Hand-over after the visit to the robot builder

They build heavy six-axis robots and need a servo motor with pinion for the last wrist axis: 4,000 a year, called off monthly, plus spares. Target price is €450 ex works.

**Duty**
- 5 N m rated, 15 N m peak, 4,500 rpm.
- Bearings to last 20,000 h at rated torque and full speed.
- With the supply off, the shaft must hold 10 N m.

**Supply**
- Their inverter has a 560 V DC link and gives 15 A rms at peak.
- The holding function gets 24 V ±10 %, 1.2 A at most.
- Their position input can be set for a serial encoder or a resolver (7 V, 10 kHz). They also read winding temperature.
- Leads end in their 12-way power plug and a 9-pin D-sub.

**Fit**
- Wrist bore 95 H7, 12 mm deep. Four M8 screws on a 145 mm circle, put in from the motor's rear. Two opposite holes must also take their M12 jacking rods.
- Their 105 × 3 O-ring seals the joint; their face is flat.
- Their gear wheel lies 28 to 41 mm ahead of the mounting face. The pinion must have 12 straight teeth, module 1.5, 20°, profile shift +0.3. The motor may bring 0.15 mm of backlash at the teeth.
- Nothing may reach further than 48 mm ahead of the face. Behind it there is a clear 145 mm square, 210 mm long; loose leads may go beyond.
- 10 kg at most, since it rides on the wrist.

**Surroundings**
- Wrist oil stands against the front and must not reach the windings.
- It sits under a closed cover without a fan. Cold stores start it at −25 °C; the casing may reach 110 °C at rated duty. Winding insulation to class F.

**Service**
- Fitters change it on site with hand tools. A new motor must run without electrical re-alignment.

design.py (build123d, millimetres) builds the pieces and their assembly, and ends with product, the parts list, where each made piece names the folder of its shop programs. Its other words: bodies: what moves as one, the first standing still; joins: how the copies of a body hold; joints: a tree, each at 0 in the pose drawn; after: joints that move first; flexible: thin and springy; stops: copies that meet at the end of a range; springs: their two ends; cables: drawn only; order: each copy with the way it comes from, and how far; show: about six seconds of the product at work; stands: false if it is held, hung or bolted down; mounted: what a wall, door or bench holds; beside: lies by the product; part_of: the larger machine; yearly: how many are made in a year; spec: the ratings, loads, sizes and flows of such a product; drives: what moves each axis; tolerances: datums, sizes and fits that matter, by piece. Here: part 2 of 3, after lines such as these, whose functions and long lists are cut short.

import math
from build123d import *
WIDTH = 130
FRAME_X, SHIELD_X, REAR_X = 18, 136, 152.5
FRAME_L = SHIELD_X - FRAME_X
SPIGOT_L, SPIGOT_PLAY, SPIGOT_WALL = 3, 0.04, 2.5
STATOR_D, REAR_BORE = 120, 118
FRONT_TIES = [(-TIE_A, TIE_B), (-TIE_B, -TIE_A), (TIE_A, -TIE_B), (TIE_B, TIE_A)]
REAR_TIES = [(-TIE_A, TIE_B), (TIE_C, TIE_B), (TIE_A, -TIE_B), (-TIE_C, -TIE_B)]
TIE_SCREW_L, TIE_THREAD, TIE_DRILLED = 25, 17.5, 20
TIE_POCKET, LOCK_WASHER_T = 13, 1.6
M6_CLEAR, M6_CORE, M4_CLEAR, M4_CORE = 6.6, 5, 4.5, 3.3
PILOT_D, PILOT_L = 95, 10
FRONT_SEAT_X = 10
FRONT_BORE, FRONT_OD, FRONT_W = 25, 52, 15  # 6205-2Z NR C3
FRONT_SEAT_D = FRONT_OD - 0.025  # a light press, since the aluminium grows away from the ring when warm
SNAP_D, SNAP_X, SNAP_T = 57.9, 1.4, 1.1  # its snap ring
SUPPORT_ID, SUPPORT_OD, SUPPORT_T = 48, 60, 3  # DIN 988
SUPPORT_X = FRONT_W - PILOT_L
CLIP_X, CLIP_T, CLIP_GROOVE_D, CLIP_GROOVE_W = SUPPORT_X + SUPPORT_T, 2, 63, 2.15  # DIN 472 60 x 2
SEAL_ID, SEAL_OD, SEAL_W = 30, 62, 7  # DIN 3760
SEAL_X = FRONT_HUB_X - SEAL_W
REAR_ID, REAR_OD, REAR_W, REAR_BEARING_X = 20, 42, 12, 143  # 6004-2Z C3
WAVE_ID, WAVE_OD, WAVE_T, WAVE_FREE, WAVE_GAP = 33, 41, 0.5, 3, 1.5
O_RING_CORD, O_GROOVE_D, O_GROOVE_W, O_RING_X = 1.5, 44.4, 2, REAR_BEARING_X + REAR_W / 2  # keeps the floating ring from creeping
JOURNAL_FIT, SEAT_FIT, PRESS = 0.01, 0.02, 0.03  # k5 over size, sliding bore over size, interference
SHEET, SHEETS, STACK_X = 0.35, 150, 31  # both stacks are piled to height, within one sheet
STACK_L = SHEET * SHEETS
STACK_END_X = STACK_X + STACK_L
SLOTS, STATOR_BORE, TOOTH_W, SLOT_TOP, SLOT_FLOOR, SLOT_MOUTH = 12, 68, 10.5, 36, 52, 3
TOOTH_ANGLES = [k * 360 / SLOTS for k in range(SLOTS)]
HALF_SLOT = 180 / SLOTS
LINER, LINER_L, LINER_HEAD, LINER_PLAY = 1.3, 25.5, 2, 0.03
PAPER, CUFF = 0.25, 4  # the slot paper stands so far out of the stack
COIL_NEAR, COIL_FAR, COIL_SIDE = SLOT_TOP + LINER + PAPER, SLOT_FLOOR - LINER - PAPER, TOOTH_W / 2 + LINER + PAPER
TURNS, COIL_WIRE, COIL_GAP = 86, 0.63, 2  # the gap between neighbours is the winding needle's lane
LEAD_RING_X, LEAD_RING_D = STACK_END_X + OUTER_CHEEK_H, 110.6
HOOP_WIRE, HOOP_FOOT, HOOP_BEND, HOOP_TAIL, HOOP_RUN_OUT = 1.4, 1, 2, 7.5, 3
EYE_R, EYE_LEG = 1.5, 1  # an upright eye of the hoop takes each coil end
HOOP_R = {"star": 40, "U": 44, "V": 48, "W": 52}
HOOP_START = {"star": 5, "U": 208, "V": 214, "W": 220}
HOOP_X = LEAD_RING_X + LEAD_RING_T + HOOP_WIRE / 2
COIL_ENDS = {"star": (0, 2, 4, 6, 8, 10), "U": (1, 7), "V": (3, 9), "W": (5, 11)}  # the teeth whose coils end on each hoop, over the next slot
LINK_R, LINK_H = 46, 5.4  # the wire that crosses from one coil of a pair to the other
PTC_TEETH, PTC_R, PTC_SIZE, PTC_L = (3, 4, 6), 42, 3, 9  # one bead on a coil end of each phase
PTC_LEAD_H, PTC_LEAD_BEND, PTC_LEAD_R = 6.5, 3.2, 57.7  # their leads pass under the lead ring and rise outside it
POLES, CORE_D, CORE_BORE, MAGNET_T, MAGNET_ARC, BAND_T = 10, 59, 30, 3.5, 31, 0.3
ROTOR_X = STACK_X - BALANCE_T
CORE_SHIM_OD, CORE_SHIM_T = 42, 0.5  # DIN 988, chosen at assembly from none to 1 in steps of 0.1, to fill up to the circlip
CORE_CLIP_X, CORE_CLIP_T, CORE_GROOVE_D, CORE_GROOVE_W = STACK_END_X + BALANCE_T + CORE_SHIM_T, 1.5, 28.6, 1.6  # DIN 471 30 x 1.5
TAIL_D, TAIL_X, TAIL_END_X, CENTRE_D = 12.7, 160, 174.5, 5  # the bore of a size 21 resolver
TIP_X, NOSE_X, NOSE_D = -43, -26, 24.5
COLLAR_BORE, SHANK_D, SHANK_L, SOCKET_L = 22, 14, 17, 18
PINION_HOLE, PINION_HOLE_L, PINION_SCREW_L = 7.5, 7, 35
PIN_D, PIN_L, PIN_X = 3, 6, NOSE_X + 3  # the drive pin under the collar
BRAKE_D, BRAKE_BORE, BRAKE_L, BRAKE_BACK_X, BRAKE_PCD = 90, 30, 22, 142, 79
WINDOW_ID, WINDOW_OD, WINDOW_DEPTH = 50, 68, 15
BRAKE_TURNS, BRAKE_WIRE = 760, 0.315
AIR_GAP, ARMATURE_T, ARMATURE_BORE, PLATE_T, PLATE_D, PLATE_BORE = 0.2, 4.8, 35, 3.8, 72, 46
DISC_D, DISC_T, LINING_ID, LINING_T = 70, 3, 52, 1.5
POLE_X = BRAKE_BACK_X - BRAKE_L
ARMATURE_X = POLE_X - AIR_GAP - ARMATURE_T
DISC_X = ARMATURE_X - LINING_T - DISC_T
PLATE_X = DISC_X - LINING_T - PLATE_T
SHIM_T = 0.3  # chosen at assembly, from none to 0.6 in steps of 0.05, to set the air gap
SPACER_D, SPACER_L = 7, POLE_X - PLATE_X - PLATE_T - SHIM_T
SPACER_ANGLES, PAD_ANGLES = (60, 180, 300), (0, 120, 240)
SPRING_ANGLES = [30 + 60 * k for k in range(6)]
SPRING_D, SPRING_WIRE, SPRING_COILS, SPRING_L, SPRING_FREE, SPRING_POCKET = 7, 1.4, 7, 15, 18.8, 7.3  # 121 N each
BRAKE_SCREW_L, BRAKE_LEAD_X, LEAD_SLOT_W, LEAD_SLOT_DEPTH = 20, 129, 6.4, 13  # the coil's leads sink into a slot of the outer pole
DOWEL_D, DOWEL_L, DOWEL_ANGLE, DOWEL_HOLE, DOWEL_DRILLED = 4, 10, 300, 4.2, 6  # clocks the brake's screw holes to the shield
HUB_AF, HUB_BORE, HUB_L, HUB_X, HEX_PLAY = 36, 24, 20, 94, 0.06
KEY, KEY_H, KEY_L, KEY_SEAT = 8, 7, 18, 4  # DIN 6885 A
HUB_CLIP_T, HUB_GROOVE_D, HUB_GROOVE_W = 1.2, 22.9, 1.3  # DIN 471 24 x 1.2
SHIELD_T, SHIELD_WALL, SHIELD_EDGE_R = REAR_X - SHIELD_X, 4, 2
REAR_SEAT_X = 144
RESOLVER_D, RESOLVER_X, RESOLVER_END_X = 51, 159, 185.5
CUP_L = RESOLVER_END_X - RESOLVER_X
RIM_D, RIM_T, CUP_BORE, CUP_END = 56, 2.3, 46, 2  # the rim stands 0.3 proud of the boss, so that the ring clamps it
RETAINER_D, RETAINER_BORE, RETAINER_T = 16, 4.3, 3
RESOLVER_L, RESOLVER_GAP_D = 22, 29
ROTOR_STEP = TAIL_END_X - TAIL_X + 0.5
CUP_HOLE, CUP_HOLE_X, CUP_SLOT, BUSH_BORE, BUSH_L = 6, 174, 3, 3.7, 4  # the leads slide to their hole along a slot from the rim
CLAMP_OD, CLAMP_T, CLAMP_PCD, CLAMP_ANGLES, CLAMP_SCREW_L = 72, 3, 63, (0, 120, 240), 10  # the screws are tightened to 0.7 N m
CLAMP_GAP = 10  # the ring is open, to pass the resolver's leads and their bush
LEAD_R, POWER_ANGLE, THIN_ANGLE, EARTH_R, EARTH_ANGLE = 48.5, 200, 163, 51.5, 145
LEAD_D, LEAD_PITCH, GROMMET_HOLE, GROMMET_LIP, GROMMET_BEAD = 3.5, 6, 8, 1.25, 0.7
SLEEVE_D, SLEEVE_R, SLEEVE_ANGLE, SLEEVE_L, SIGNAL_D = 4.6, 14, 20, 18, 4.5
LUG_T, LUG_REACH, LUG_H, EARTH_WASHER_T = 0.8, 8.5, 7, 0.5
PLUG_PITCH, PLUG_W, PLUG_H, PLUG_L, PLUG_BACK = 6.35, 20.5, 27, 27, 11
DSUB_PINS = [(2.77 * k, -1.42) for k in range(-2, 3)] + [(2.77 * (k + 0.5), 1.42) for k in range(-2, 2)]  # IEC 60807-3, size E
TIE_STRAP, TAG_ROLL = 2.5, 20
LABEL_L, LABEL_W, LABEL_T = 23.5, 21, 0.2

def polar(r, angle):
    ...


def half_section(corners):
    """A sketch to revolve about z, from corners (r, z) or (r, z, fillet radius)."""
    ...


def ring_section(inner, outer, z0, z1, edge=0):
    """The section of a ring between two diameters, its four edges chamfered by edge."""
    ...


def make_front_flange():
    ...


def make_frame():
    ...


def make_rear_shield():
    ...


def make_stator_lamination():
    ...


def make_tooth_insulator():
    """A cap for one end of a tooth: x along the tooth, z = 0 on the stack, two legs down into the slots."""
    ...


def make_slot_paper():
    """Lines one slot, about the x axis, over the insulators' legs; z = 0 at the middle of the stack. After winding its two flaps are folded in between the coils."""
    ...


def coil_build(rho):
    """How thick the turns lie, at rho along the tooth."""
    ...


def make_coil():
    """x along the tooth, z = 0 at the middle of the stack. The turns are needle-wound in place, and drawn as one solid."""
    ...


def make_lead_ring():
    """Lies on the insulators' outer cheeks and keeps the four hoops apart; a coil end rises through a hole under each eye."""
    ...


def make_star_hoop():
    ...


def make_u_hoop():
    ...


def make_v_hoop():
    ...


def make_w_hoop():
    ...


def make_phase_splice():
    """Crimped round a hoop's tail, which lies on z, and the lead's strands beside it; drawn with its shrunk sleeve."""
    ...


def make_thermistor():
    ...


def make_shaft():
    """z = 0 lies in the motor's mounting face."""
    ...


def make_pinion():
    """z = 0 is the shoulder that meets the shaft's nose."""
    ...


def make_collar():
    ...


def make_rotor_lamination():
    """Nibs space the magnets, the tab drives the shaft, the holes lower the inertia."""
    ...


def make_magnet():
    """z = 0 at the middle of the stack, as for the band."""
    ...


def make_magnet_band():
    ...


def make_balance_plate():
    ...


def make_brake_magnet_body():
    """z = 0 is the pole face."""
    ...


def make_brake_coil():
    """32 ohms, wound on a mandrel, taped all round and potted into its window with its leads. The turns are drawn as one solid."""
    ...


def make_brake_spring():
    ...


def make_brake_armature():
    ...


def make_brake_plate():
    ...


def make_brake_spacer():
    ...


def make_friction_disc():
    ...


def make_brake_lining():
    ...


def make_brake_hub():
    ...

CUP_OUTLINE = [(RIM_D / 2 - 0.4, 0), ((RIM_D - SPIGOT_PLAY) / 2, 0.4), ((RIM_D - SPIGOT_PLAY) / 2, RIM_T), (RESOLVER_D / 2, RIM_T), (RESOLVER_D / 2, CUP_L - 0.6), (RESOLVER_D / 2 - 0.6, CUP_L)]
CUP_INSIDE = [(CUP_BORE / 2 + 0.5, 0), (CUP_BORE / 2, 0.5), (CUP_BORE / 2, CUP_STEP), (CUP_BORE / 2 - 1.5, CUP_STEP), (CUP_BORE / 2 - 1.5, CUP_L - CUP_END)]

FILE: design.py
def make_resolver_housing():
    with BuildPart() as cup:
        revolve(half_section([*CUP_OUTLINE, (0, CUP_L), (0, CUP_L - CUP_END), *CUP_INSIDE[::-1]]), Axis.Z)
        with Locations(Pos(-RESOLVER_D / 2, 0, CUP_HOLE_X - RESOLVER_X) * Rot(Y=90)):
            Cylinder(CUP_HOLE / 2, RESOLVER_D - CUP_BORE + 2, mode=Mode.SUBTRACT)
        Box(RIM_D, CUP_SLOT, CUP_HOLE_X - RESOLVER_X, align=(Align.MAX, Align.CENTER, Align.MIN), mode=Mode.SUBTRACT)
    return cup.part


def clamp_outline():
    with BuildSketch() as outline:
        Circle(CLAMP_OD / 2)
        Circle(RESOLVER_D / 2 + 0.3, mode=Mode.SUBTRACT)
        Rectangle(CLAMP_OD, CLAMP_GAP, align=(Align.MAX, Align.CENTER), mode=Mode.SUBTRACT)
        fillet(outline.vertices().filter_by(lambda v: v.X < 0), 1.5)
        with Locations(*[polar(CLAMP_PCD / 2, a) for a in CLAMP_ANGLES]):
            Circle(M4_CLEAR / 2, mode=Mode.SUBTRACT)
    return outline.sketch


def make_clamp_ring():
    with BuildPart() as ring:
        extrude(clamp_outline(), amount=CLAMP_T)
    return ring.part


def make_resolver_washer():
    with BuildPart() as washer:
        revolve(ring_section(RETAINER_BORE, RETAINER_D, 0, RETAINER_T, 0.2), Axis.Z)
    return washer.part


def make_resolver_stator():
    """Measuring windings on their core in front, the rotary transformer behind."""
    a, b = RESOLVER_GAP_D / 2 + 0.3, CUP_BORE / 2 - 0.02
    with BuildPart() as stator:
        revolve(half_section([(a + 1, 0, 1), (b - 2, 0, 1), (b - 2, 3), (b, 3), (b, 10), (b - 3, 10), (b - 3, 17.5), (b, 17.5), (b, RESOLVER_L), (a, RESOLVER_L), (a, 15),
                              (a + 3, 15), (a + 3, 13), (a + 1, 13, 1), (a + 1, 10), (a, 10), (a, 3), (a + 1, 3)]), Axis.Z)
    return stator.part


def make_resolver_rotor():
    a, b = TAIL_D / 2, RESOLVER_GAP_D / 2
    with BuildPart() as rotor:
        revolve(half_section([(a, 0), (b - 1, 0, 1), (b - 1, 3), (b, 3), (b, 10), (b - 1, 10), (b - 1, 13, 1), (b - 4, 13), (b - 4, 15), (b, 15), (b, 16.5), (b - 1, 16.5), (b - 1, 20.5),
                              (b, 20.5), (b, RESOLVER_L), (a + 2, RESOLVER_L), (a + 2, ROTOR_STEP), (a, ROTOR_STEP)]), Axis.Z)
    return rotor.part


# ================================================================ Standard parts

def cap_screw(d, length):
    """ISO 4762."""
    head, key = {4: (7, 3), 6: (10, 5)}[d]
    with BuildPart() as screw:
        revolve(half_section([(0, -length), (0.4 * d, -length), (d / 2, 0.1 * d - length), (d / 2, 0), (head / 2, 0), (head / 2, 0.9 * d), (0.45 * head, d), (0, d)]), Axis.Z)
        with BuildSketch(Plane.XY.offset(d)):
            RegularPolygon(key / 2, 6, major_radius=False)
        extrude(amount=-0.55 * d, mode=Mode.SUBTRACT)
    return screw.part


def plain_ring(inner, outer, height, edge=0):
    with BuildPart() as ring:
        revolve(ring_section(inner, outer, 0, height, edge), Axis.Z)
    return ring.part


def bearing_outer(bore, outside, width):
    r, depth = outside / 2, (outside - bore) / 2
    lip, land, ball = r - 0.18 * depth, bore / 2 + 0.32 * depth, 0.29 * depth
    shield = [(r - 0.6, 0), (lip, 0), (lip, 1), (lip - 0.5, 1), (lip - 0.9, 0.3), (land + 1.2, 0.3), (land + 0.1, 1.2), (land + 0.1, 1.7), (lip - 0.8, 1.7)]
    with BuildPart() as ring:
        revolve(half_section([(r, 0.6), *shield, *[(x, width - z) for x, z in shield[::-1]], (r, width - 0.6)]), Axis.Z)
        with Locations((0, 0, width / 2)):
            Torus((bore + outside) / 4, ball)
    return ring.part


def bearing_inner(bore, outside, width):
    depth = (outside - bore) / 2
    with BuildPart() as ring:
        revolve(ring_section(bore, bore + 0.64 * depth, 0, width, 0.5), Axis.Z)
        with Locations((0, 0, width / 2)):
            Torus((bore + outside) / 4, 0.29 * depth + 0.02, mode=Mode.SUBTRACT)
    return ring.part


def make_front_bearing_outer():
    with BuildPart() as ring:
        add(bearing_outer(FRONT_BORE, FRONT_OD, FRONT_W))
        revolve(ring_section(FRONT_OD - 1, SNAP_D, SNAP_X + PILOT_L, SNAP_X + PILOT_L + SNAP_T), Axis.Z)
    return ring.part


def circlip(inner, outer, thickness, eye_r, inner_shift=0, outer_shift=0):
    """An open ring that is widest opposite its gap, with two eyes for the pliers."""
    with BuildPart() as clip:
        with BuildSketch():
            with Locations((outer_shift, 0)):
                Circle(outer / 2)
            with Locations((inner_shift, 0)):
                Circle(inner / 2, mode=Mode.SUBTRACT)
            with Locations((-eye_r, 4.5), (-eye_r, -4.5)):
                Circle(2.1)
                Circle(0.9, mode=Mode.SUBTRACT)
            Rectangle(outer, 5, align=(Align.MAX, Align.CENTER), mode=Mode.SUBTRACT)
        extrude(amount=thickness)
    return clip.part


def make_shaft_seal():
    """. The sprung lip faces the wrist's oil, the dust lip the windings; the rim is drawn as squeezed in its bore."""
    a, b, w = SEAL_ID / 2, SEAL_OD / 2, SEAL_W
    with BuildPart() as seal:
        revolve(half_section([(b - 0.4, 0), (b, 0.8), (b, w), (a + 1.5, w), (a, w - 0.3), (a, w - 0.7), (a + 1.5, w - 1.6), (a - 0.2, 2.2), (a - 0.2, 1.9), (a + 0.8, 0.8),
                              (a + 3, 0.8), (a + 3, w - 2), (b - 2, w - 2), (b - 2, 0)]), Axis.Z)
    return seal.part


def make_wave_washer():
    pitch = 26
    rise = (WAVE_GAP + 0.1 - WAVE_T) / 2
    wave = [(k * pitch / 8, rise * (1 + math.sin(k * math.pi / 4)) - 0.05) for k in range(-10, 11)]
    with BuildPart() as washer:
        with BuildSketch(Plane.XZ):
            with BuildLine():
                lower = Spline(*wave)
                upper = Spline(*[(x, z + WAVE_T) for x, z in wave])
                Line(lower @ 0, upper @ 0)
                Line(lower @ 1, upper @ 1)
            make_face()
        extrude(amount=REAR_OD, both=True)
        revolve(ring_section(WAVE_ID, WAVE_OD, -1, WAVE_GAP + 1), Axis.Z, mode=Mode.INTERSECT)
    return washer.part


def make_key():
    with BuildPart() as key:
        with BuildSketch():
            SlotOverall(KEY_L, KEY)
        extrude(amount=KEY_H)
    return key.part


def dowel_pin(d, length):
    with BuildPart() as pin:
        Cylinder(d / 2, length, align=(Align.CENTER, Align.CENTER, Align.MIN))
        chamfer(pin.edges().filter_by(GeomType.CIRCLE), 0.1 * d)
    return pin.part


def make_bearing_o_ring():
    with BuildPart() as ring:
        Torus((REAR_OD + O_RING_CORD) / 2, O_RING_CORD / 2)
    return ring.part


# ================================================================ Leads and plugs

def make_power_grommet():
    """z = 0 is the inner face of the wall."""
    with BuildPart() as grommet:
        for z, height, width in ((-GROMMET_LIP, GROMMET_LIP, GROMMET_HOLE + 2 * GROMMET_BEAD), (0, SHIELD_WALL, GROMMET_HOLE), (SHIELD_WALL, GROMMET_LIP, GROMMET_HOLE + 2 * GROMMET_LIP)):
            with BuildSketch(Plane.XY.offset(z)):
                SlotCenterToCenter(2 * LEAD_PITCH, width, rotation=90)
            extrude(amount=height)
        with GridLocations(0, LEAD_PITCH, 1, 3):
            Hole(SLEEVE_D / 2 - 0.1)
    return grommet.part


def make_round_grommet():
    r, lip = GROMMET_HOLE / 2, GROMMET_LIP
    with BuildPart() as grommet:
        revolve(half_section([(r - 1.6, -lip), (r + lip, -lip, 0.6), (r + lip, 0), (r, 0), (r, SHIELD_WALL), (r + lip, SHIELD_WALL), (r + lip, SHIELD_WALL + lip, 0.6), (r - 1.6, SHIELD_WALL + lip)]), Axis.Z)
    return grommet.part


def make_earth_lug():
    """A ring terminal with its barrel bent upright."""
    with BuildPart() as lug:
        with BuildSketch():
            Circle(4)
            Rectangle(LUG_REACH, 4, align=(Align.MIN, Align.CENTER))
            Circle(2.15, mode=Mode.SUBTRACT)
        extrude(amount=LUG_T)
        with Locations((LUG_REACH, 0)):
            Cylinder(2.1, LUG_H, align=(Align.CENTER, Align.CENTER, Align.MIN))
    return lug.part


def make_power_plug():
    """12 ways; the wires enter at z = 0, the sleeves point along +z, a latch lies on each short side."""
    with BuildPart() as plug:
        with BuildSketch():
            RectangleRounded(PLUG_W, PLUG_H, 1)
        extrude(amount=PLUG_BACK)
        with BuildSketch(Plane.XY.offset(PLUG_BACK)):
            with GridLocations(PLUG_PITCH, PLUG_PITCH, 3, 4):
                RectangleRounded(PLUG_PITCH - 0.8, PLUG_PITCH - 0.8, 1.5)
            with GridLocations(PLUG_W - 1, 0, 2, 1):
                Rectangle(1, PLUG_H)
        extrude(amount=PLUG_L - PLUG_BACK)
        with BuildSketch():
            with GridLocations(PLUG_W - 5, PLUG_H + 3, 2, 2):
                Rectangle(5, 3.4)
        extrude(amount=PLUG_BACK - 3)
        for side in (1, -1):
            with BuildSketch(Plane.YZ):
                Polygon(*[(side * (PLUG_H / 2 + y), z) for y, z in ((-0.5, 8), (2, 8), (2.5, 1), (4, 1), (3.4, 18), (4.4, 18), (3, 23), (2, 23), (2, 10.5), (-0.5, 10.5))][::side], align=None)
            extrude(amount=3, both=True)
        with GridLocations(PLUG_PITCH, PLUG_PITCH, 3, 4):
            Hole(2)
    return plug.part


def make_power_contact():
    with BuildPart() as contact:
        revolve(half_section([(0, 0), (2, 0), (2, 6), (1.4, 7), (1.4, 21), (1, 21), (1, 9), (0, 9)]), Axis.Z)
    return contact.part


def d_outline(width, height):
    with BuildSketch() as outline:
        Trapezoid(width, height, 80)
        fillet(outline.vertices(), 2.4)
    return outline.sketch


def make_signal_plug_shell():
    with BuildPart() as shell:
        with BuildSketch():
            RectangleRounded(30.8, 12.5, 1.2)
            with GridLocations(25, 0, 2, 1):
                Circle(1.55, mode=Mode.SUBTRACT)
        extrude(amount=0.9)
        extrude(d_outline(18.6, 9.2), amount=6.8)
        extrude(d_outline(20, 10.8), amount=-3.5)
        extrude(d_outline(17.7, 8.4), amount=7, both=True, mode=Mode.SUBTRACT)
    return shell.part


def make_signal_plug_insert():
    with BuildPart() as insert:
        extrude(d_outline(17.7, 8.4), amount=-10)
        extrude(d_outline(17.7, 8.4), amount=0.9)
        with BuildSketch(Plane.XY.offset(0.9)):
            with Locations(*DSUB_PINS):
                Circle(0.5)
        extrude(amount=5)
    return insert.part


def make_varistor():
    """A disc varistor and its two crimps in a shrunk sleeve."""
    with BuildPart() as varistor:
        revolve(half_section([(0, 0), (2.2, 0), (2.6, 7), (3.6, 10, 3), (3.6, 19, 3), (2.4, 23), (1.4, 23), (1.4, 21.5), (0, 21.5)]), Axis.Z)
    return varistor.part


SLEEVE_KNEE = Pos(SLEEVE_R, 0) * Rot(Y=SLEEVE_ANGLE) * Pos(-SLEEVE_R, 0)


def make_lead_sleeve():
    """Passes through the grommet along z, then bends toward x."""
    with BuildPart() as sleeve:
        with BuildSketch() as wall:
            Circle(SLEEVE_D / 2)
            Circle(LEAD_D / 2 + 0.1, mode=Mode.SUBTRACT)
        revolve(axis=Axis((SLEEVE_R, 0, 0), (0, 1, 0)), revolution_arc=SLEEVE_ANGLE)
        extrude(SLEEVE_KNEE * wall.sketch, amount=SLEEVE_L)
        extrude(wall.sketch, amount=-SHIELD_WALL - 2 * GROMMET_LIP)
    return sleeve.part


def cable_tie(bore, span=0):
    """A strap round a bundle, or round a row of leads that spans so far along y."""
    with BuildPart() as tie:
        with BuildSketch():
            for width, mode in ((bore + 2, Mode.ADD), (bore, Mode.SUBTRACT)):
                if span:
                    SlotCenterToCenter(span, width, rotation=90, mode=mode)
                else:
                    Circle(width / 2, mode=mode)
        extrude(amount=TIE_STRAP / 2, both=True)
        with Locations((bore / 2 + 2, 0)):
            Box(3.6, 4.4, TIE_STRAP + 0.5)
        fillet(tie.edges().filter_by(Axis.Z).group_by(Axis.X)[-1], 1)
    return tie.part


def make_lead_tag():
    """A film flag, stuck round the signal cable."""
    with BuildPart() as tag:
        revolve(ring_section(SIGNAL_D, SIGNAL_D + 0.6, 0, 4), Axis.Z)
        with BuildSketch(Plane.XZ.offset(-SIGNAL_D / 2 - 0.1)):
            Polygon((-5, -13), (2, -13), (9, -6), (9, 5), (0, 13), (-5, 13), align=None)
        extrude(amount=-0.25)
    return tag.part


def make_hazard_label():
    with BuildPart() as label:
        Box(LABEL_L, LABEL_W, LABEL_T, align=(Align.CENTER, Align.CENTER, Align.MIN))
    return label.part


# ================================================================ Assembly

MOTOR = Pos(0, 0, WIDTH / 2) * Location(Plane.YZ)
FLIP = Rot(X=180)


def at(x, angle=0, r=0):
    """The place at station x, r off the axis at that angle, with z along the shaft and x pointing outward."""
    return MOTOR * Rot(Z=angle) * Pos(r, 0, x)


def point(x, angle=0, r=0):
    return list(at(x, angle, r).position)


def along(start, end):
    """The place at start whose z points to end."""
    return Location(Plane(start, z_dir=Vector(end) - Vector(start)))


def lead(d, colour, *stations):
    """A cable through stations: a place is passed along its z, a point on the line between its neighbours."""
    spots = [s.position if isinstance(s, Location) else Vector(s) for s in stations]
    ways = [s.z_axis.direction if isinstance(s, Location) else ((spots[k] - spots[max(k - 1, 0)]).normalized() + (spots[min(k + 1, len(spots) - 1)] - spots[k]).normalized() if 0 < k < len(spots) - 1
            else spots[min(k + 1, len(spots) - 1)] - spots[max(k - 1, 0)]).normalized() for k, s in enumerate(stations)]
    return {"d": d, "finish": colour, "through": [["housing", list(p), list(w)] for p, w in zip(spots, ways)]}


OUTWARD, ONWARD = Rot(Y=90), Rot(X=-90)
WALL_X = REAR_X - SHIELD_WALL
RELIEF_X = WALL_X - GROMMET_LIP - TIE_STRAP / 2 - 0.3  # ties behind the grommets take a pull on the leads
POWER_PLUG = Pos(222, -22, 45) * Rot(-115, 10, -157)
SIGNAL_PLUG = Pos(212, -60, 40) * Rot(-108, -15, -6)
WAYS = {"V": (-1, 1.5), "W": (-1, -0.5), "U": (0, -1.5), "earth": (-1, -1.5), "brake +": (1, -1.5), "brake -": (1, -0.5), "PTC 1": (0, 0.5), "PTC 2": (0, -0.5)}
CONTACT = {name: POWER_PLUG * Pos(u * PLUG_PITCH, v * PLUG_PITCH, 4) for name, (u, v) in WAYS.items()}
MOUTH = {name: place * Pos(Z=-4) for name, place in CONTACT.items()}
GROMMET_WAY = {"U": -1, "V": 0, "W": 1}
SLEEVES = {name: at(REAR_X + GROMMET_LIP, POWER_ANGLE, LEAD_R) * Pos(Y=GROMMET_WAY[name] * LEAD_PITCH) * Rot(Z=roll - POWER_ANGLE) for name, roll in (("U", 110), ("V", 35), ("W", 110))}
EARTH_LUG = at(REAR_X + EARTH_WASHER_T, EARTH_ANGLE, EARTH_R) * Rot(Z=109)
CABLE_TIE = along((163, -45, 85), (173, -47, 88)) * Rot(Z=180)
SPLICES = {name: at(HOOP_X, HOOP_START[name], HOOP_R[name]) * Pos(0, -HOOP_FOOT - HOOP_BEND, HOOP_BEND + HOOP_TAIL) for name in GROMMET_WAY}
BEADS = [at(STACK_END_X + LINER_HEAD + coil_build(PTC_R), TOOTH_ANGLES[k], PTC_R) * Rot(Y=-HALF_SLOT) for k in PTC_TEETH]
VARISTOR = along((211, -46, 49), (211, -66, 55))
SIGNAL_RUN = [along((190, -39, 72), (200, -45, 68)), (204, -51, 65), (215, -65, 59), along((218, -79, 48), (218, -84, 42))]


def phase_lead(name, colour, *run):
    splice, knee = SPLICES[name] * Pos(X=HOOP_WIRE), SLEEVES[name] * SLEEVE_KNEE
    past_brake = splice * Pos(max(LEAD_R - HOOP_R[name] - HOOP_WIRE, 0), 0, ARMATURE_X + 3 - splice.position.X)
    return lead(LEAD_D, colour, splice, past_brake, SLEEVES[name] * Pos(Z=BRAKE_BACK_X - REAR_X), SLEEVES[name], knee, knee * Pos(Z=SLEEVE_L), *run, MOUTH[name], CONTACT[name])


def coil_shoulder(tooth, r, hand=1):
    """Where a wire leaves the rear end of a coil, toward the next slot (hand 1) or the one before."""
    rho = min(polar(r, HALF_SLOT)[0], COIL_FAR - 0.5)
    return at(STACK_END_X, TOOTH_ANGLES[tooth], rho) * Pos(Y=hand * (COIL_SIDE - LINER_HEAD)) * Rot(X=-45 * hand) * Pos(Z=LINER_HEAD + coil_build(rho))


def coil_end(name, tooth):
    through_ring = [at(x, TOOTH_ANGLES[tooth] + HALF_SLOT, HOOP_R[name]) for x in (LEAD_RING_X, HOOP_X + HOOP_BEND + EYE_LEG + EYE_R - HOOP_WIRE / 2)]
    return lead(0.7, "copper", coil_shoulder(tooth, HOOP_R[name]), *through_ring)


def coil_link(tooth):
    over_slot = at(STACK_END_X + LINK_H, TOOTH_ANGLES[tooth] + HALF_SLOT, LINK_R) * ONWARD
    return lead(0.7, "copper", coil_shoulder(tooth, LINK_R), over_slot, coil_shoulder(tooth + 1, LINK_R, -1) * FLIP)


def brake_lead(name, side, *run):
    radial = [at(BRAKE_LEAD_X, THIN_ANGLE, r) * Pos(Y=side) * OUTWARD for r in (WINDOW_OD / 2 - 0.2, LEAD_R - 7)]
    axial = [at(x, THIN_ANGLE, LEAD_R - 0.7) * Pos(Y=side) for x in (BRAKE_LEAD_X + 6.5, REAR_X + GROMMET_LIP)]
    return lead(1.7, "yellow plastic", *radial, *axial, CABLE_TIE * Pos(side + 1.1, -1.4), *run, MOUTH[name], CONTACT[name])


def bead_end(k, hand):
    return BEADS[k] * Pos(0, hand * PTC_L / 2, PTC_SIZE / 2) * ONWARD


def thermistor_lead(name, k, hand):
    """From an end of the chain of three beads, out between two coils, and round the brake to the grommet."""
    slot, x, side = TOOTH_ANGLES[PTC_TEETH[k]] + hand * HALF_SLOT, STACK_END_X + PTC_LEAD_H, 0.55 * hand
    under_ring = [at(x, slot, r) * OUTWARD for r in (LINK_R + 3, PTC_LEAD_R - PTC_LEAD_BEND)]
    outside_ring = [at(x + PTC_LEAD_BEND, slot, PTC_LEAD_R), at(HOOP_X + 2, slot, PTC_LEAD_R)]
    round_brake = [at(ARMATURE_X + share * (POLE_X + 10 - ARMATURE_X), slot + (0.25 + 0.55 * share) * (THIN_ANGLE - slot), LEAD_R + 6).position for share in (-0.3, 0.4, 1)]
    grommet = [at(x, THIN_ANGLE, LEAD_R + 1.3) * Pos(Y=side) for x in (BRAKE_BACK_X, REAR_X + GROMMET_LIP)]
    return lead(1, "white plastic", bead_end(k, hand) * Rot(X=90 - 90 * hand), *under_ring, *outside_ring, *round_brake, *grommet,
                (166, -38, 74 - side), (186, -28, 62 - side), (205, -30, 54 - side), MOUTH[name], CONTACT[name])


def resolver_lead(k, colour):
    offset = Pos(*polar(1.3, 60 * k))
    out_of_cup = [at(CUP_HOLE_X, 180, r) * OUTWARD * offset for r in (CUP_BORE / 2 - 3, RESOLVER_D / 2 + 1)]
    return lead(1.1, colour, *out_of_cup, along((181, -35, 71), (190, -38, 73)) * Rot(Z=60) * offset, SIGNAL_RUN[0] * offset)


def signal_tail(k, colour):
    return lead(1.1, colour, SIGNAL_RUN[-1] * Pos(*polar(1.3, 60 * k)), SIGNAL_PLUG * Pos(*DSUB_PINS[(1, 2, 3, 5, 6, 7)[k]], -10))


# Electrics. The host's inverter feeds U, V and W from a 560 V link: 4.2 A rated, 13 A peak, on 1.5 mm2 leads and 19 A contacts of the
# power plug; fuses and overload protection are the host's. A splice joins each phase lead to its hoop, which feeds two pairs of coils; these
# end on the star hoop. The two coils of a pair are wound in opposite hands, and every second pair is reversed. The host's 24 V brake
# output (0.75 A) reaches the brake coil through the yellow leads, with the varistor across them. The three PTC beads, one a phase, lie in series
# on the host's temperature input, and the earth lead goes to its own lug on the rear shield. The resolver takes 7 V at 10 kHz from the host's measuring
# board and returns sine and cosine: three pairs in the signal cable, which are potted in their bush against a pull. The host's stop circuit
# cuts the inverter and the 24 V, so that the springs close the brake.
WIRE_COLOURS = ["red plastic", "orange plastic", "blue plastic", "yellow plastic", "black plastic", "red plastic"]
CABLES = [
    phase_lead("U", "#d8385a plastic", (195, -44, 55)),
    phase_lead("V", "white plastic", (198, -35, 53), (214, -33, 56)),
    phase_lead("W", "black plastic", (196, -39, 49), (212, -38, 50)),
    lead(3, "#b9c93a plastic", EARTH_LUG * Pos(LUG_REACH, 0, LUG_H), (184, -45, 88), (208, -48, 77), (223, -49, 58), (223, -40, 43), MOUTH["earth"], CONTACT["earth"]),
    brake_lead("brake +", -0.9, (176, -48, 79), (189, -53, 60), (206, -52, 42), (211, -40, 38)),
    brake_lead("brake -", 0.9, (180, -48, 82), (195, -53, 64), (210, -52, 45), (213, -38, 43)),
    thermistor_lead("PTC 1", 0, -1),
    *[lead(1, "white plastic", bead_end(k, 1), bead_end(k + 1, -1)) for k in range(len(BEADS) - 1)],
    thermistor_lead("PTC 2", -1, 1),
    lead(0.8, "black plastic", VARISTOR * Pos(X=1) * FLIP, MOUTH["brake +"] * Pos(X=-1.3), CONTACT["brake +"] * Pos(X=-1.3)),
    lead(0.8, "black plastic", VARISTOR * Pos(X=-1) * FLIP, MOUTH["brake -"] * Pos(X=-1.3), CONTACT["brake -"] * Pos(X=-1.3)),
    *[resolver_lead(k, colour) for k, colour in enumerate(WIRE_COLOURS)],
    lead(SIGNAL_D, "#e8e4d4 plastic", *SIGNAL_RUN),
    *[signal_tail(k, colour) for k, colour in enumerate(WIRE_COLOURS)],
    # Coil ends, wrapped round their eyes and fused, and the links within each pair of coils
    *[coil_end(name, k) for name, teeth in COIL_ENDS.items() for k in teeth],
    *[coil_link(k) for k in COIL_ENDS["star"]],
]

if __name__ == "__main__":
    stator_lamination, rotor_lamination, insulator, coil, magnet = make_stator_lamination(), make_rotor_lamination(), make_tooth_insulator(), make_coil(), make_magnet()
    balance_plate, spring, spacer, lining, contact = make_balance_plate(), make_brake_spring(), make_brake_spacer(), make_brake_lining(), make_power_contact()
    frame_screw, brake_screw, short_screw = cap_screw(6, TIE_SCREW_L), cap_screw(4, BRAKE_SCREW_L), cap_screw(4, CLAMP_SCREW_L)
    lock_washer, shim, sleeve = plain_ring(6.1, 9.9, LOCK_WASHER_T), plain_ring(4.1, 8, SHIM_T), make_lead_sleeve()
    paper, splice, bead = make_slot_paper(), make_phase_splice(), make_thermistor()
    tie_seats = [MOTOR * Pos(u, v, FRONT_SEAT_X) * FLIP for u, v in FRONT_TIES] + [MOTOR * Pos(u, v, REAR_SEAT_X) for u, v in REAR_TIES]
    assembly = Compound(children=[
        at(FRAME_X) * make_frame(),  # Frame-1
        at(0) * make_front_flange(),  # Front flange-1
        at(SHIELD_X) * make_rear_shield(),  # Rear shield-1
        *[seat * lock_washer for seat in tie_seats],  # Lock washer
        *[seat * Pos(Z=LOCK_WASHER_T) * frame_screw for seat in tie_seats],  # Frame screw
        at(-PILOT_L) * make_front_bearing_outer(),  # Front bearing outer ring-1
        at(-PILOT_L) * bearing_inner(FRONT_BORE, FRONT_OD, FRONT_W),  # Front bearing inner ring-1
        at(SUPPORT_X) * plain_ring(SUPPORT_ID, SUPPORT_OD, SUPPORT_T),  # Support washer-1
        at(CLIP_X) * circlip(54.5, CLIP_GROOVE_D, CLIP_T, 26.5, inner_shift=-1.2),  # Bearing circlip-1
        at(SEAL_X) * make_shaft_seal(),  # Shaft seal-1
        at(REAR_BEARING_X) * bearing_outer(REAR_ID, REAR_OD, REAR_W),  # Rear bearing outer ring-1
        at(REAR_BEARING_X) * bearing_inner(REAR_ID, REAR_OD, REAR_W),  # Rear bearing inner ring-1
        at(REAR_BEARING_X + REAR_W) * make_wave_washer(),  # Wave washer-1
        at(O_RING_X) * make_bearing_o_ring(),  # Bearing O-ring-1
        *[at(STACK_X + k * SHEET) * stator_lamination for k in range(SHEETS)],  # Stator lamination
        *[at(STACK_X, a) * FLIP * insulator for a in TOOTH_ANGLES],  # Tooth insulator
        *[at(STACK_END_X, a) * insulator for a in TOOTH_ANGLES],  # Tooth insulator
        *[at(STACK_X + STACK_L / 2, a + HALF_SLOT) * paper for a in TOOTH_ANGLES],  # Slot paper
        *[at(STACK_X + STACK_L / 2, a) * coil for a in TOOTH_ANGLES],  # Stator coil
        at(LEAD_RING_X) * make_lead_ring(),  # Lead ring-1
        at(HOOP_X, HOOP_START["star"]) * make_star_hoop(),  # Star hoop-1
        at(HOOP_X, HOOP_START["U"]) * make_u_hoop(),  # U hoop-1
        at(HOOP_X, HOOP_START["V"]) * make_v_hoop(),  # V hoop-1
        at(HOOP_X, HOOP_START["W"]) * make_w_hoop(),  # W hoop-1
        *[place * splice for place in SPLICES.values()],  # Phase splice
        *[place * bead for place in BEADS],  # Thermistor
        at(0) * make_shaft(),  # Shaft-1
        at(NOSE_X) * make_pinion(),  # Pinion-1
        at(PIN_X, 0, COLLAR_BORE / 2 - PIN_L - 0.1) * OUTWARD * dowel_pin(PIN_D, PIN_L),  # Drive pin-1
        at(NOSE_X) * make_collar(),  # Collar-1
        at(TIP_X + PINION_HOLE_L) * FLIP * cap_screw(4, PINION_SCREW_L),  # Pinion screw, thread lock-1
        *[at(x) * balance_plate for x in (ROTOR_X, STACK_END_X)],  # Balance plate
        *[at(STACK_X + k * SHEET) * rotor_lamination for k in range(SHEETS)],  # Rotor lamination
        *[at(STACK_X + STACK_L / 2, k * 360 / POLES) * magnet for k in range(POLES)],  # Rotor magnet
        at(CORE_CLIP_X - CORE_SHIM_T) * plain_ring(CORE_BORE + 0.1, CORE_SHIM_OD, CORE_SHIM_T),  # Core shim-1
        at(CORE_CLIP_X) * circlip(CORE_GROOVE_D, 34.4, CORE_CLIP_T, 16.1, outer_shift=0.6),  # Core circlip-1
        at(STACK_X + STACK_L / 2) * make_magnet_band(),  # Magnet band-1
        at(HUB_X + HUB_L / 2, 0, HUB_BORE / 2 - KEY_SEAT) * OUTWARD * make_key(),  # Hub key-1
        at(HUB_X) * make_brake_hub(),  # Brake hub-1
        at(HUB_X + HUB_L) * circlip(HUB_GROOVE_D, 28, HUB_CLIP_T, 13.4, outer_shift=0.7),  # Hub circlip-1
        at(POLE_X) * make_brake_magnet_body(),  # Brake magnet body-1
        at(POLE_X) * make_brake_coil(),  # Brake coil-1
        at(BRAKE_BACK_X - DOWEL_L / 2, DOWEL_ANGLE, BRAKE_PCD / 2) * dowel_pin(DOWEL_D, DOWEL_L),  # Brake dowel-1
        *[at(POLE_X - AIR_GAP, a, BRAKE_PCD / 2) * spring for a in SPRING_ANGLES],  # Brake spring
        at(ARMATURE_X) * make_brake_armature(),  # Brake armature-1
        at(DISC_X) * make_friction_disc(),  # Friction disc-1
        *[at(x) * lining for x in (DISC_X - LINING_T, DISC_X + DISC_T)],  # Brake lining

        *[at(POLE_X - SPACER_L, a, BRAKE_PCD / 2) * spacer for a in SPACER_ANGLES],  # Brake spacer
        *[at(PLATE_X + PLATE_T, a, BRAKE_PCD / 2) * shim for a in SPACER_ANGLES],  # Brake shim
        at(PLATE_X) * make_brake_plate(),  # Brake plate-1
        *[at(PLATE_X, a, BRAKE_PCD / 2) * FLIP * brake_screw for a in SPACER_ANGLES],  # Brake screw, thread lock
        *[at(REAR_X, a, BRAKE_PCD / 2) * brake_screw for a in PAD_ANGLES],  # Brake screw, thread lock
        at(TAIL_X) * make_resolver_rotor(),  # Resolver rotor-1
        at(TAIL_X + ROTOR_STEP) * make_resolver_washer(),  # Resolver washer-1
        at(TAIL_X + ROTOR_STEP + RETAINER_T) * short_screw,  # Resolver screw, thread lock-1
        at(TAIL_X) * make_resolver_stator(),  # Resolver stator-1
        at(RESOLVER_X) * make_resolver_housing(),  # Resolver housing-1
        at(CUP_HOLE_X, 180, CUP_BORE / 2 - 0.5) * OUTWARD * plain_ring(BUSH_BORE, CUP_HOLE - 0.04, BUSH_L, 0.3),  # Lead bush-1
        at(RESOLVER_X + RIM_T) * make_clamp_ring(),  # Clamp ring-1
        *[at(RESOLVER_X + RIM_T + CLAMP_T, a, CLAMP_PCD / 2) * short_screw for a in CLAMP_ANGLES],  # Clamp screw, thread lock
        at(WALL_X, POWER_ANGLE, LEAD_R) * make_power_grommet(),  # Power grommet-1
        at(WALL_X, THIN_ANGLE, LEAD_R) * make_round_grommet(),  # Round grommet-1
        at(REAR_X, EARTH_ANGLE, EARTH_R) * plain_ring(4.3, 8, EARTH_WASHER_T),  # Earth washer-1
        EARTH_LUG * make_earth_lug(),  # Earth lug-1
        EARTH_LUG * Pos(Z=LUG_T) * short_screw,  # Earth screw-1
        *[place * sleeve for place in SLEEVES.values()],  # Lead sleeve
        at(RELIEF_X, POWER_ANGLE, LEAD_R) * cable_tie(LEAD_D, 2 * LEAD_PITCH),  # Power lead tie-1
        at(RELIEF_X, THIN_ANGLE, LEAD_R) * cable_tie(4),  # Thin lead tie-1
        CABLE_TIE * cable_tie(7),  # Cable tie-1
        SIGNAL_RUN[0] * Rot(Z=TAG_ROLL) * make_lead_tag(),  # Lead tag-1
        VARISTOR * make_varistor(),  # Varistor-1
        POWER_PLUG * make_power_plug(),  # Power plug-1
        *[place * contact for place in CONTACT.values()],  # Power contact
        SIGNAL_PLUG * make_signal_plug_shell(),  # Signal plug shell-1
        SIGNAL_PLUG * make_signal_plug_insert(),  # Signal plug insert-1
        Pos(-7, -103, 0) * Rot(Z=-4) * make_hazard_label(),  # Hazard label-1
    ])


def copies(name, count, first=1):
    return [f"{name}-{k}" for k in range(first, first + count)]


def made(name, material, finish, **more):
    return {name: {"folder": name.lower().replace(" ", "_"), "material": material, "finish": finish, **more}}


def put(names, way=None, travel=None, **more):
    return {"put": [names] if isinstance(names, str) else names, **({"from": list(way), "travel": travel} if way else {}), **more}


WHITE = "#d5d9d2 paint"
PHOSPHATED, GENERAL = "#55585a steel", "ISO 2768-mK"
FRONT, REAR = (-1, 0, 0), (1, 0, 0)
STATOR_STACK, ROTOR_STACK, MAGNETS = copies("Stator lamination", SHEETS), copies("Rotor lamination", SHEETS), copies("Rotor magnet", POLES)
FRONT_BEARING, REAR_BEARING = "ball bearing 6205-2Z NR C3, 25 x 52 x 15, with snap ring", "ball bearing 6004-2Z C3, 20 x 42 x 12"
HOOPS = ["Star hoop-1", "U hoop-1", "V hoop-1", "W hoop-1"]
RESOLVER = "brushless resolver without housing, 46 x 22, bore 12.7, 7 V 10 kHz"
SIGNAL = "D-sub plug, 9 pins, crimp"

product = {
    "name": "Robot axis servo motor with pinion, brake and resolver",
    "yearly": 4000,
    "part_of": "wrist of an industrial robot",
    "pieces": {
        **made("Frame", "aluminium 6063-T6", WHITE),
        **made("Front flange", "aluminium A380", WHITE, inside="aluminium"),
        **made("Rear shield", "aluminium A380", WHITE),
        **made("Stator lamination", "electrical steel M270-35A", "steel"),
        **made("Tooth insulator", "PPS-GF40", "#e6dfc8 plastic"),  # class F like the lead ring, and V0 by nature
        **made("Lead ring", "PPS-GF40", "black plastic"),
        **made("Star hoop", "copper", "copper"),
        **made("U hoop", "copper", "copper"),
        **made("V hoop", "copper", "copper"),
        **made("W hoop", "copper", "copper"),
        **made("Shaft", "alloy steel 42CrMo4", "steel"),
        **made("Pinion", "case-hardening steel 16MnCr5", "#6a6150 steel"),
        **made("Collar", "alloy steel 42CrMo4", "steel"),
        **made("Balance plate", "stainless steel 303", "stainless steel"),
        **made("Rotor lamination", "electrical steel M270-35A", "steel"),
        **made("Brake magnet body", "mild steel S235", "zinc steel"),
        **made("Brake spring", "spring steel", "steel"),
        **made("Brake armature", "mild steel S235", PHOSPHATED),
        **made("Brake plate", "mild steel S235", PHOSPHATED),
        **made("Brake spacer", "stainless steel 303", "stainless steel"),
        **made("Friction disc", "stainless steel 304", "stainless steel"),
        **made("Brake lining", "bakelite", "#4a3b2a plastic"),
        **made("Brake hub", "steel C45", "blackened steel"),
        **made("Resolver housing", "free-cutting steel 11SMnPb30", "#85827a steel"),  # grows with heat like the stator that is bonded in it
        **made("Resolver washer", "alloy steel 42CrMo4", "blackened steel"),
        **made("Clamp ring", "stainless steel 304", "stainless steel"),
        **made("Power grommet", "silicone", "black rubber"),
        # Only wire, paper and tape are bought; the maker winds coils and band, and cuts and creases the paper
        "Slot paper": {"bought": f"aramid slot insulation paper {PAPER} mm, class H", "material": "aramid paper", "finish": "#efe6c4 plastic", "grams": 1.1},
        "Stator coil": {"bought": f"enamelled copper wire {COIL_WIRE} mm, class H, {TURNS} turns", "material": "copper", "finish": "copper", "grams": 37},
        "Brake coil": {"bought": f"enamelled copper wire {BRAKE_WIRE} mm, {BRAKE_TURNS} turns: 24 V 18 W, releases the 10 N m brake", "material": "copper", "finish": "copper", "grams": 98},
        "Rotor magnet": {"bought": "NdFeB arc magnet N38UH, 16 x 3.5 x 51.5", "material": "NdFeB", "finish": "nickel", "grams": 23},
        "Magnet band": {"bought": "glass banding tape with epoxy resin, 0.3 mm", "material": "glass fibre", "finish": "#c9b56a plastic", "grams": 6},
        "Thermistor": {"bought": "bead of a triple PTC thermistor 155 C, DIN 44082", "finish": "brown plastic", "grams": 0.3},
        "Phase splice": {"bought": "parallel crimp splice DIN 46341 A for 2 x 1.5 mm2, in heat-shrink sleeve", "material": "copper", "finish": "black plastic", "grams": 0.5},
        "Front bearing outer ring": {"bought": FRONT_BEARING, "material": "bearing steel 100Cr6", "finish": "steel", "grams": 95},
        "Front bearing inner ring": {"bought": FRONT_BEARING, "material": "bearing steel 100Cr6", "finish": "steel", "grams": 40},
        "Rear bearing outer ring": {"bought": REAR_BEARING, "material": "bearing steel 100Cr6", "finish": "steel", "grams": 48},
        "Rear bearing inner ring": {"bought": REAR_BEARING, "material": "bearing steel 100Cr6", "finish": "steel", "grams": 21},
        "Support washer": {"bought": "support washer DIN 988 S 48 x 60 x 3", "material": "spring steel", "finish": "steel", "grams": 24},
        "Bearing circlip": {"bought": "circlip DIN 472 60 x 2", "material": "spring steel", "finish": "blackened steel", "grams": 12, "flexible": True},
        "Core circlip": {"bought": "circlip DIN 471 30 x 1.5", "material": "spring steel", "finish": "blackened steel", "grams": 3.3, "flexible": True},
        "Hub circlip": {"bought": "circlip DIN 471 24 x 1.2", "material": "spring steel", "finish": "blackened steel", "grams": 2, "flexible": True},
        "Shaft seal": {"bought": "radial shaft seal DIN 3760 AS 30 x 62 x 7, FKM", "material": "rubber FKM", "finish": "brown rubber", "grams": 22},
        "Wave washer": {"bought": f"wave washer {WAVE_ID} x {WAVE_OD} x {WAVE_T} for a {REAR_OD} mm bearing, three waves, {WAVE_FREE} high when free, 100 N at {WAVE_GAP}", "material": "spring steel", "finish": "steel", "grams": 1.8, "flexible": True},
        "Hub key": {"bought": f"parallel key DIN 6885 A {KEY} x {KEY_H} x {KEY_L}", "material": "steel C45", "finish": "steel", "grams": 7},
        "Brake shim": {"bought": f"shim ring DIN 988 4 x 8 x {SHIM_T}", "material": "steel", "finish": "steel", "grams": 0.1},
        "Core shim": {"bought": f"shim ring DIN 988 {CORE_BORE} x {CORE_SHIM_OD} x {CORE_SHIM_T}", "material": "steel", "finish": "steel", "grams": 2.7},
        "Bearing O-ring": {"bought": f"ORING {REAR_OD}x{O_RING_CORD}", "material": "rubber FKM", "finish": "brown rubber"},
        "Drive pin": {"bought": f"hardened dowel pin ISO 8734 {PIN_D} m6 x {PIN_L}", "material": "bearing steel 100Cr6", "finish": "steel", "grams": 0.3},
        "Brake dowel": {"bought": f"ISO2338 {DOWEL_D}x{DOWEL_L}"},
        "Frame screw": {"bought": f"ISO4762 M6x{TIE_SCREW_L}", "finish": WHITE},
        "Lock washer": {"bought": "spring lock washer DIN 7980 6", "material": "spring steel", "finish": WHITE, "grams": 0.6},
        "Pinion screw, thread lock": {"bought": f"ISO4762 M4x{PINION_SCREW_L}", "finish": "blackened steel"},
        "Brake screw, thread lock": {"bought": f"ISO4762 M4x{BRAKE_SCREW_L}", "finish": "blackened steel"},
        "Clamp screw, thread lock": {"bought": f"ISO4762 M4x{CLAMP_SCREW_L}", "finish": "blackened steel"},
        "Resolver screw, thread lock": {"bought": f"ISO4762 M4x{CLAMP_SCREW_L}", "finish": "blackened steel"},
        "Earth screw": {"bought": f"ISO4762 M4x{CLAMP_SCREW_L}", "finish": "zinc steel"},
        "Resolver stator": {"bought": RESOLVER, "material": "steel", "finish": "#8a5a32 steel", "grams": 95},
        "Resolver rotor": {"bought": RESOLVER, "material": "steel", "finish": "steel", "grams": 60},
        "Round grommet": {"bought": "silicone rubber grommet for an 8 mm hole in a 4 mm wall", "material": "silicone", "finish": "black rubber", "grams": 0.4},
        "Lead bush": {"bought": "silicone rubber sleeve bush for a 6 mm hole", "material": "silicone", "finish": "black rubber", "grams": 0.1},
        "Earth washer": {"bought": "serrated lock washer DIN 6798 A 4.3", "material": "spring steel", "finish": "zinc steel", "grams": 0.2},  # its teeth cut the paint; drawn flat
        "Earth lug": {"bought": "ring terminal M4, 1.5 mm2, angled", "material": "copper", "finish": "tin", "grams": 1},
        "Lead sleeve": {"bought": "glass braid sleeving 3.5 mm", "material": "silicone", "finish": "#e3ddd0 plastic", "grams": 0.2},
        "Cable tie": {"bought": "cable tie 2.5 mm", "material": "PA6", "finish": "#ece8d8 plastic", "grams": 0.2},
        "Power lead tie": {"bought": "cable tie 2.5 mm, for 150 C", "material": "PA46", "finish": "#ece8d8 plastic", "grams": 0.2},
        "Thin lead tie": {"bought": "short cable tie 2.5 mm, for 150 C", "material": "PA46", "finish": "#ece8d8 plastic", "grams": 0.1},
        "Lead tag": {"bought": "self-adhesive cable flag", "material": "PET", "finish": "white plastic", "grams": 0.1},
        "Varistor": {"bought": "varistor 82 V with leads, in heat-shrink sleeve", "finish": "#2e2a28 plastic", "grams": 2},
        "Power plug": {"bought": "power plug housing, 12 ways, 6.35 mm pitch, 600 V", "material": "PA6 V0", "finish": "#d9b866 plastic", "grams": 9},
        "Power contact": {"bought": "crimp socket contact, 19 A", "material": "brass C260", "finish": "tin", "grams": 0.5},
        "Signal plug shell": {"bought": SIGNAL, "material": "steel", "finish": "nickel", "grams": 4},
        "Signal plug insert": {"bought": SIGNAL, "material": "PBT-GF30 V0", "finish": "black plastic", "grams": 3},
        "Hazard label": {"bought": "self-adhesive warning label ISO 7010 W012", "material": "PVC", "finish": "#e8c400 plastic", "grams": 0.1},
    },
    "bodies": {
        "housing": ["Frame-1"],
        "rotor": ["Shaft-1", "Pinion-1", "Drive pin-1", "Collar-1", "Pinion screw, thread lock-1", *copies("Balance plate", 2), *ROTOR_STACK, *MAGNETS, "Magnet band-1", "Core shim-1", "Core circlip-1", "Hub key-1",
                  "Brake hub-1", "Hub circlip-1", "Front bearing inner ring-1", "Rear bearing inner ring-1", "Resolver rotor-1", "Resolver washer-1", "Resolver screw, thread lock-1"],
        "armature": ["Brake armature-1"],
        "disc": ["Friction disc-1", *copies("Brake lining", 2)],
    },
    "joins": [
        # The sheets of each stack are baked together by their bonding varnish
        *[[sheet, following, "glue"] for stack in (STATOR_STACK, ROTOR_STACK) for sheet, following in zip(stack, stack[1:])],
        *[[sheet, "Frame-1", "press"] for sheet in STATOR_STACK],  # the frame is shrunk on
        *[[sheet, "Shaft-1", "press"] for sheet in ROTOR_STACK],
        *[[plate, "Shaft-1", "press"] for plate in copies("Balance plate", 2)],
        *[[magnet, "Magnet band-1", "glue"] for magnet in MAGNETS],  # each is first glued on the core, across all its sheets
        # The impregnating resin bonds coils, insulators, paper, lead ring, hoops and thermistors
        *[[f"Stator coil-{k % SLOTS + 1}", f"Tooth insulator-{k + 1}", "glue"] for k in range(2 * SLOTS)],
        *[["Lead ring-1", cap, "glue"] for cap in copies("Tooth insulator", SLOTS, SLOTS + 1)],
        *[[paper, coil, "glue"] for paper, coil in zip(copies("Slot paper", SLOTS), copies("Stator coil", SLOTS))],
        *[[bead, f"Stator coil-{k + 1}", "glue"] for bead, k in zip(copies("Thermistor", len(BEADS)), PTC_TEETH)],
        *[[piece, "Lead ring-1", "glue"] for piece in HOOPS],
        *[[splice, piece, "crimp"] for splice, piece in zip(copies("Phase splice", len(SPLICES)), HOOPS[1:])],
        ["Pinion-1", "Shaft-1", "press"], ["Drive pin-1", "Shaft-1", "press"], ["Collar-1", "Shaft-1", "press"],
        ["Front bearing outer ring-1", "Front flange-1", "press"], ["Brake dowel-1", "Brake magnet body-1", "press"],
        ["Front bearing inner ring-1", "Shaft-1", "press"], ["Rear bearing inner ring-1", "Shaft-1", "press"],
        ["Shaft seal-1", "Front flange-1", "press"], ["Bearing circlip-1", "Front flange-1", "snap"], ["Core circlip-1", "Shaft-1", "snap"], ["Hub circlip-1", "Shaft-1", "snap"],
        ["Brake coil-1", "Brake magnet body-1", "glue"], *[[lining, "Friction disc-1", "glue"] for lining in copies("Brake lining", 2)],
        ["Resolver stator-1", "Resolver housing-1", "glue"],
        ["Lead bush-1", "Resolver housing-1", "glue"],  # bonded and potted with neutral-cure silicone
        ["Power grommet-1", "Rear shield-1", "snap"], ["Round grommet-1", "Rear shield-1", "snap"],
        *[[sleeve, "Power grommet-1", "press"] for sleeve in copies("Lead sleeve", 3)],
        *[[contact, "Power plug-1", "press"] for contact in copies("Power contact", len(WAYS))],
    ],
    "joints": [
        {"name": "shaft", "type": "hinge", "on": "housing", "moves": "rotor", "at": point(0), "axis": REAR, "after": {"brake": AIR_GAP}},
        # The brake coil draws the armature back with 900 N, hot and at 21.6 V, against 764 N of springs
        {"name": "brake", "type": "slide", "on": "housing", "moves": "armature", "at": point(ARMATURE_X), "axis": REAR, "range": [0, AIR_GAP]},
        {"name": "disc", "type": "slide", "on": "rotor", "moves": "disc", "at": point(DISC_X), "axis": REAR, "range": [0, AIR_GAP], "after": {"brake": AIR_GAP}},
    ],
    "stops": [
        {"joint": "brake", "at": 0, "between": ["Brake armature-1", "Brake lining-2"]},
        {"joint": "brake", "at": AIR_GAP, "between": ["Brake armature-1", "Brake magnet body-1"]},
        {"joint": "disc", "at": 0, "between": ["Brake lining-1", "Brake plate-1"]},
        {"joint": "disc", "at": AIR_GAP, "between": ["Brake lining-2", "Brake armature-1"]},
    ],
    "springs": [{"copy": f"Brake spring-{k + 1}", "from": ["armature", point(POLE_X - AIR_GAP, a, BRAKE_PCD / 2)], "to": ["housing", point(POLE_X - AIR_GAP + SPRING_L, a, BRAKE_PCD / 2)]}
                for k, a in enumerate(SPRING_ANGLES)],
    "drives": [
        {"joint": "shaft", "by": ["Stator coil-1", "Rotor magnet-1"], "rated": 5, "peak": 15, "speed": 4500 * 6, "brake": True},
    ],
    "cables": CABLES,
    "order": [
        {"group": "stator", "steps": [
            {"group": "stator stack", "steps": [put(STATOR_STACK[0]), *[put(sheet, REAR, 5) for sheet in STATOR_STACK[1:]]]},
            put("@stator stack"), put(copies("Tooth insulator", SLOTS), FRONT, 30), put(copies("Tooth insulator", SLOTS, SLOTS + 1), REAR, 30),
            put(copies("Slot paper", SLOTS), REAR, 70), put(copies("Stator coil", SLOTS), in_place="wound"), put(copies("Thermistor", len(BEADS)), REAR, 10),
            put("Lead ring-1", REAR, 15), put(HOOPS, REAR, 15), put(copies("Phase splice", len(SPLICES)), REAR, 15)]},
        {"group": "wound frame", "steps": [put("Frame-1"), put("@stator", FRONT, 90)]},
        {"group": "flange", "steps": [
            put("Front flange-1"), put(["Front bearing outer ring-1", "Front bearing inner ring-1"], REAR, 35), put("Support washer-1", REAR, 20),
            put("Bearing circlip-1", REAR, 20), put("Shaft seal-1", REAR, 15)]},
        {"group": "rotor", "steps": [
            {"group": "rotor stack", "steps": [put(ROTOR_STACK[0]), *[put(sheet, REAR, 5) for sheet in ROTOR_STACK[1:]]]},
            put("Shaft-1"), put("Balance plate-1", REAR, 155), put("@rotor stack", REAR, 150), put(MAGNETS, REAR, 150), put("Balance plate-2", REAR, 100),
            put("Core shim-1", REAR, 90), put("Core circlip-1", REAR, 90), put("Magnet band-1", in_place="wound"),
            put("Drive pin-1", (0, 1, 0), 15), put("Pinion-1", FRONT, 20), put("Pinion screw, thread lock-1", FRONT, 45),
            put("Hub key-1", (0, 1, 0), 15), put("Brake hub-1", REAR, 85), put("Hub circlip-1", REAR, 65),
            # The shaft stands on its bare tail shoulder while the front bearing, by its inner ring, and then the collar are pressed on
            put("@flange", FRONT, 70), put("Collar-1", FRONT, 30)]},
        # A hexagon mandrel in the magnet body's bore centres the disc while the plate is screwed down
        {"group": "brake", "steps": [
            put("Brake magnet body-1"), put("Brake dowel-1", REAR, 15), put("Brake coil-1", FRONT, 20), put(copies("Brake spring", 6), FRONT, 20),
            put(copies("Brake spacer", 3), FRONT, 15), put("Brake armature-1", FRONT, 15),
            {"group": "lined disc", "steps": [put("Friction disc-1"), put("Brake lining-1", FRONT, 5), put("Brake lining-2", REAR, 5)]},
            put("@lined disc", FRONT, 15), put(copies("Brake shim", 3), FRONT, 10), put("Brake plate-1", FRONT, 10), put(copies("Brake screw, thread lock", 3), FRONT, 25)]},
        {"group": "shield", "steps": [put("Rear shield-1"), put(["Power grommet-1", "Round grommet-1"], REAR, 20), put("Wave washer-1", FRONT, 30), put("Bearing O-ring-1", FRONT, 20)]},
        {"group": "resolver", "steps": [put("Resolver housing-1"), put("Resolver stator-1", FRONT, 30), put("Lead bush-1", (0, -1, 0), 10)]},
        {"group": "power plug", "steps": [put("Power plug-1"), put(copies("Power contact", len(WAYS)), -POWER_PLUG.z_axis.direction, 30)]},
        # The nest holds the shaft by its nose, and is the anvil for the rear bearing: no press force passes the front bearing's balls
        put("@rotor"), put("@wound frame", REAR, 165), put(copies("Lock washer", 4), FRONT, 25), put(copies("Frame screw", 4), FRONT, 40),
        # The brake is released by 24 V while it is slid on its hub, and again while its screws are drawn up
        put("@brake", REAR, 80), put(["Rear bearing outer ring-1", "Rear bearing inner ring-1"], REAR, 40),
        put(["Power lead tie-1", "Thin lead tie-1"], in_place="tied"), put("@shield", REAR, 50),
        put(copies("Brake screw, thread lock", 3, 4), REAR, 30), put(copies("Lock washer", 4, 5), REAR, 20), put(copies("Frame screw", 4, 5), REAR, 35),
        put("Resolver rotor-1", REAR, 20), put("Resolver washer-1", REAR, 15), put("Resolver screw, thread lock-1", REAR, 20),
        put("@resolver", REAR, 30), put("Clamp ring-1", REAR, 30), put(copies("Clamp screw, thread lock", 3), REAR, 35),
        put("Earth washer-1", REAR, 15), put("Earth lug-1", REAR, 15), put("Earth screw-1", REAR, 20),
        *[put(sleeve, in_place="threaded") for sleeve in copies("Lead sleeve", 3)], put("Cable tie-1", in_place="tied"), put("Lead tag-1", in_place="wound"),
        put("@power plug", REAR, 30), put("Varistor-1", (0, 0, 1), 30), put(["Signal plug shell-1", "Signal plug insert-1"], (0, -1, 0), 30),
        put("Hazard label-1", (0, 0, 1), 10),
    ],
    "show": [
        {"move": {"brake": AIR_GAP, "disc": AIR_GAP / 2}, "seconds": 0.5},
        {"move": {"shaft": 1080}, "seconds": 2.5},
        {"move": {"shaft": 0}, "seconds": 2.5},
        {"move": {"brake": 0, "disc": 0}, "seconds": 0.5},
    ],
    # The lengths from the front bearing's snap ring to the wave washer and the resolver add up to 0.15 by root sum square
    "tolerances": {
        "Front flange": {"general": GENERAL, "datums": [[WIDTH / 2 - 2, 0, FRAME_X], [(STATOR_D - SPIGOT_PLAY) / 2, 0, FRAME_X + 1]], "features": [
            {"at": [(STATOR_D - SPIGOT_PLAY) / 2, 0, FRAME_X + 1], "size": [-0.02, 0.02]},
            {"at": [PILOT_D / 2, 0, -PILOT_L / 2], "size": "h7", "position": 0.04},
            {"at": [FRONT_SEAT_D / 2, 0, -PILOT_L / 2], "size": "JS6", "position": 0.03, "ra": 0.8},
            {"at": [SEAL_OD / 2, 0, SEAL_X + SEAL_W / 2], "size": "H8", "position": 0.05, "ra": 1.6},
            {"at": [SNAP_D / 2 - 1, 0, SNAP_X], "place": 0.04},
            {"at": [STATOR_D / 2, 0, 0], "place": 0.1}]},
        "Frame": {"general": GENERAL, "datums": [[WIDTH / 2 - 2, 0, 0], [STATOR_D / 2, 0, STACK_L / 2]], "features": [
            {"at": [STATOR_D / 2, 0, STACK_L / 2], "size": "JS6", "ra": 1.6},
            {"at": [REAR_BORE / 2, 0, FRAME_L - 2], "size": "H7", "position": 0.04},
            {"at": [WIDTH / 2 - 2, 0, FRAME_L], "place": 0.05}]},
        "Rear shield": {"general": GENERAL, "datums": [[WIDTH / 2 - 2, 0, 0], [(REAR_BORE - SPIGOT_PLAY) / 2, 0, -1]], "features": [
            {"at": [(REAR_BORE - SPIGOT_PLAY) / 2, 0, -1], "size": "js7"},
            {"at": [(REAR_OD + SEAT_FIT) / 2, 0, REAR_BEARING_X + REAR_W / 4 - SHIELD_X], "size": "JS6", "position": 0.03, "ra": 0.8},
            {"at": [BRAKE_D / 2, 0, BRAKE_BACK_X - SHIELD_X - 1], "size": "H8", "position": 0.05},
            {"at": [RIM_D / 2, 0, RESOLVER_X + 1 - SHIELD_X], "size": "H7", "position": 0.05},
            {"at": [BRAKE_PCD / 2 + 4, 0, BRAKE_BACK_X - SHIELD_X], "place": 0.05},
            {"at": [REAR_OD / 2 - 2, 0, REAR_BEARING_X + REAR_W + WAVE_GAP - SHIELD_X], "place": 0.05},
            {"at": [RIM_D / 2 - 2, 0, RESOLVER_X - SHIELD_X], "place": 0.05}]},
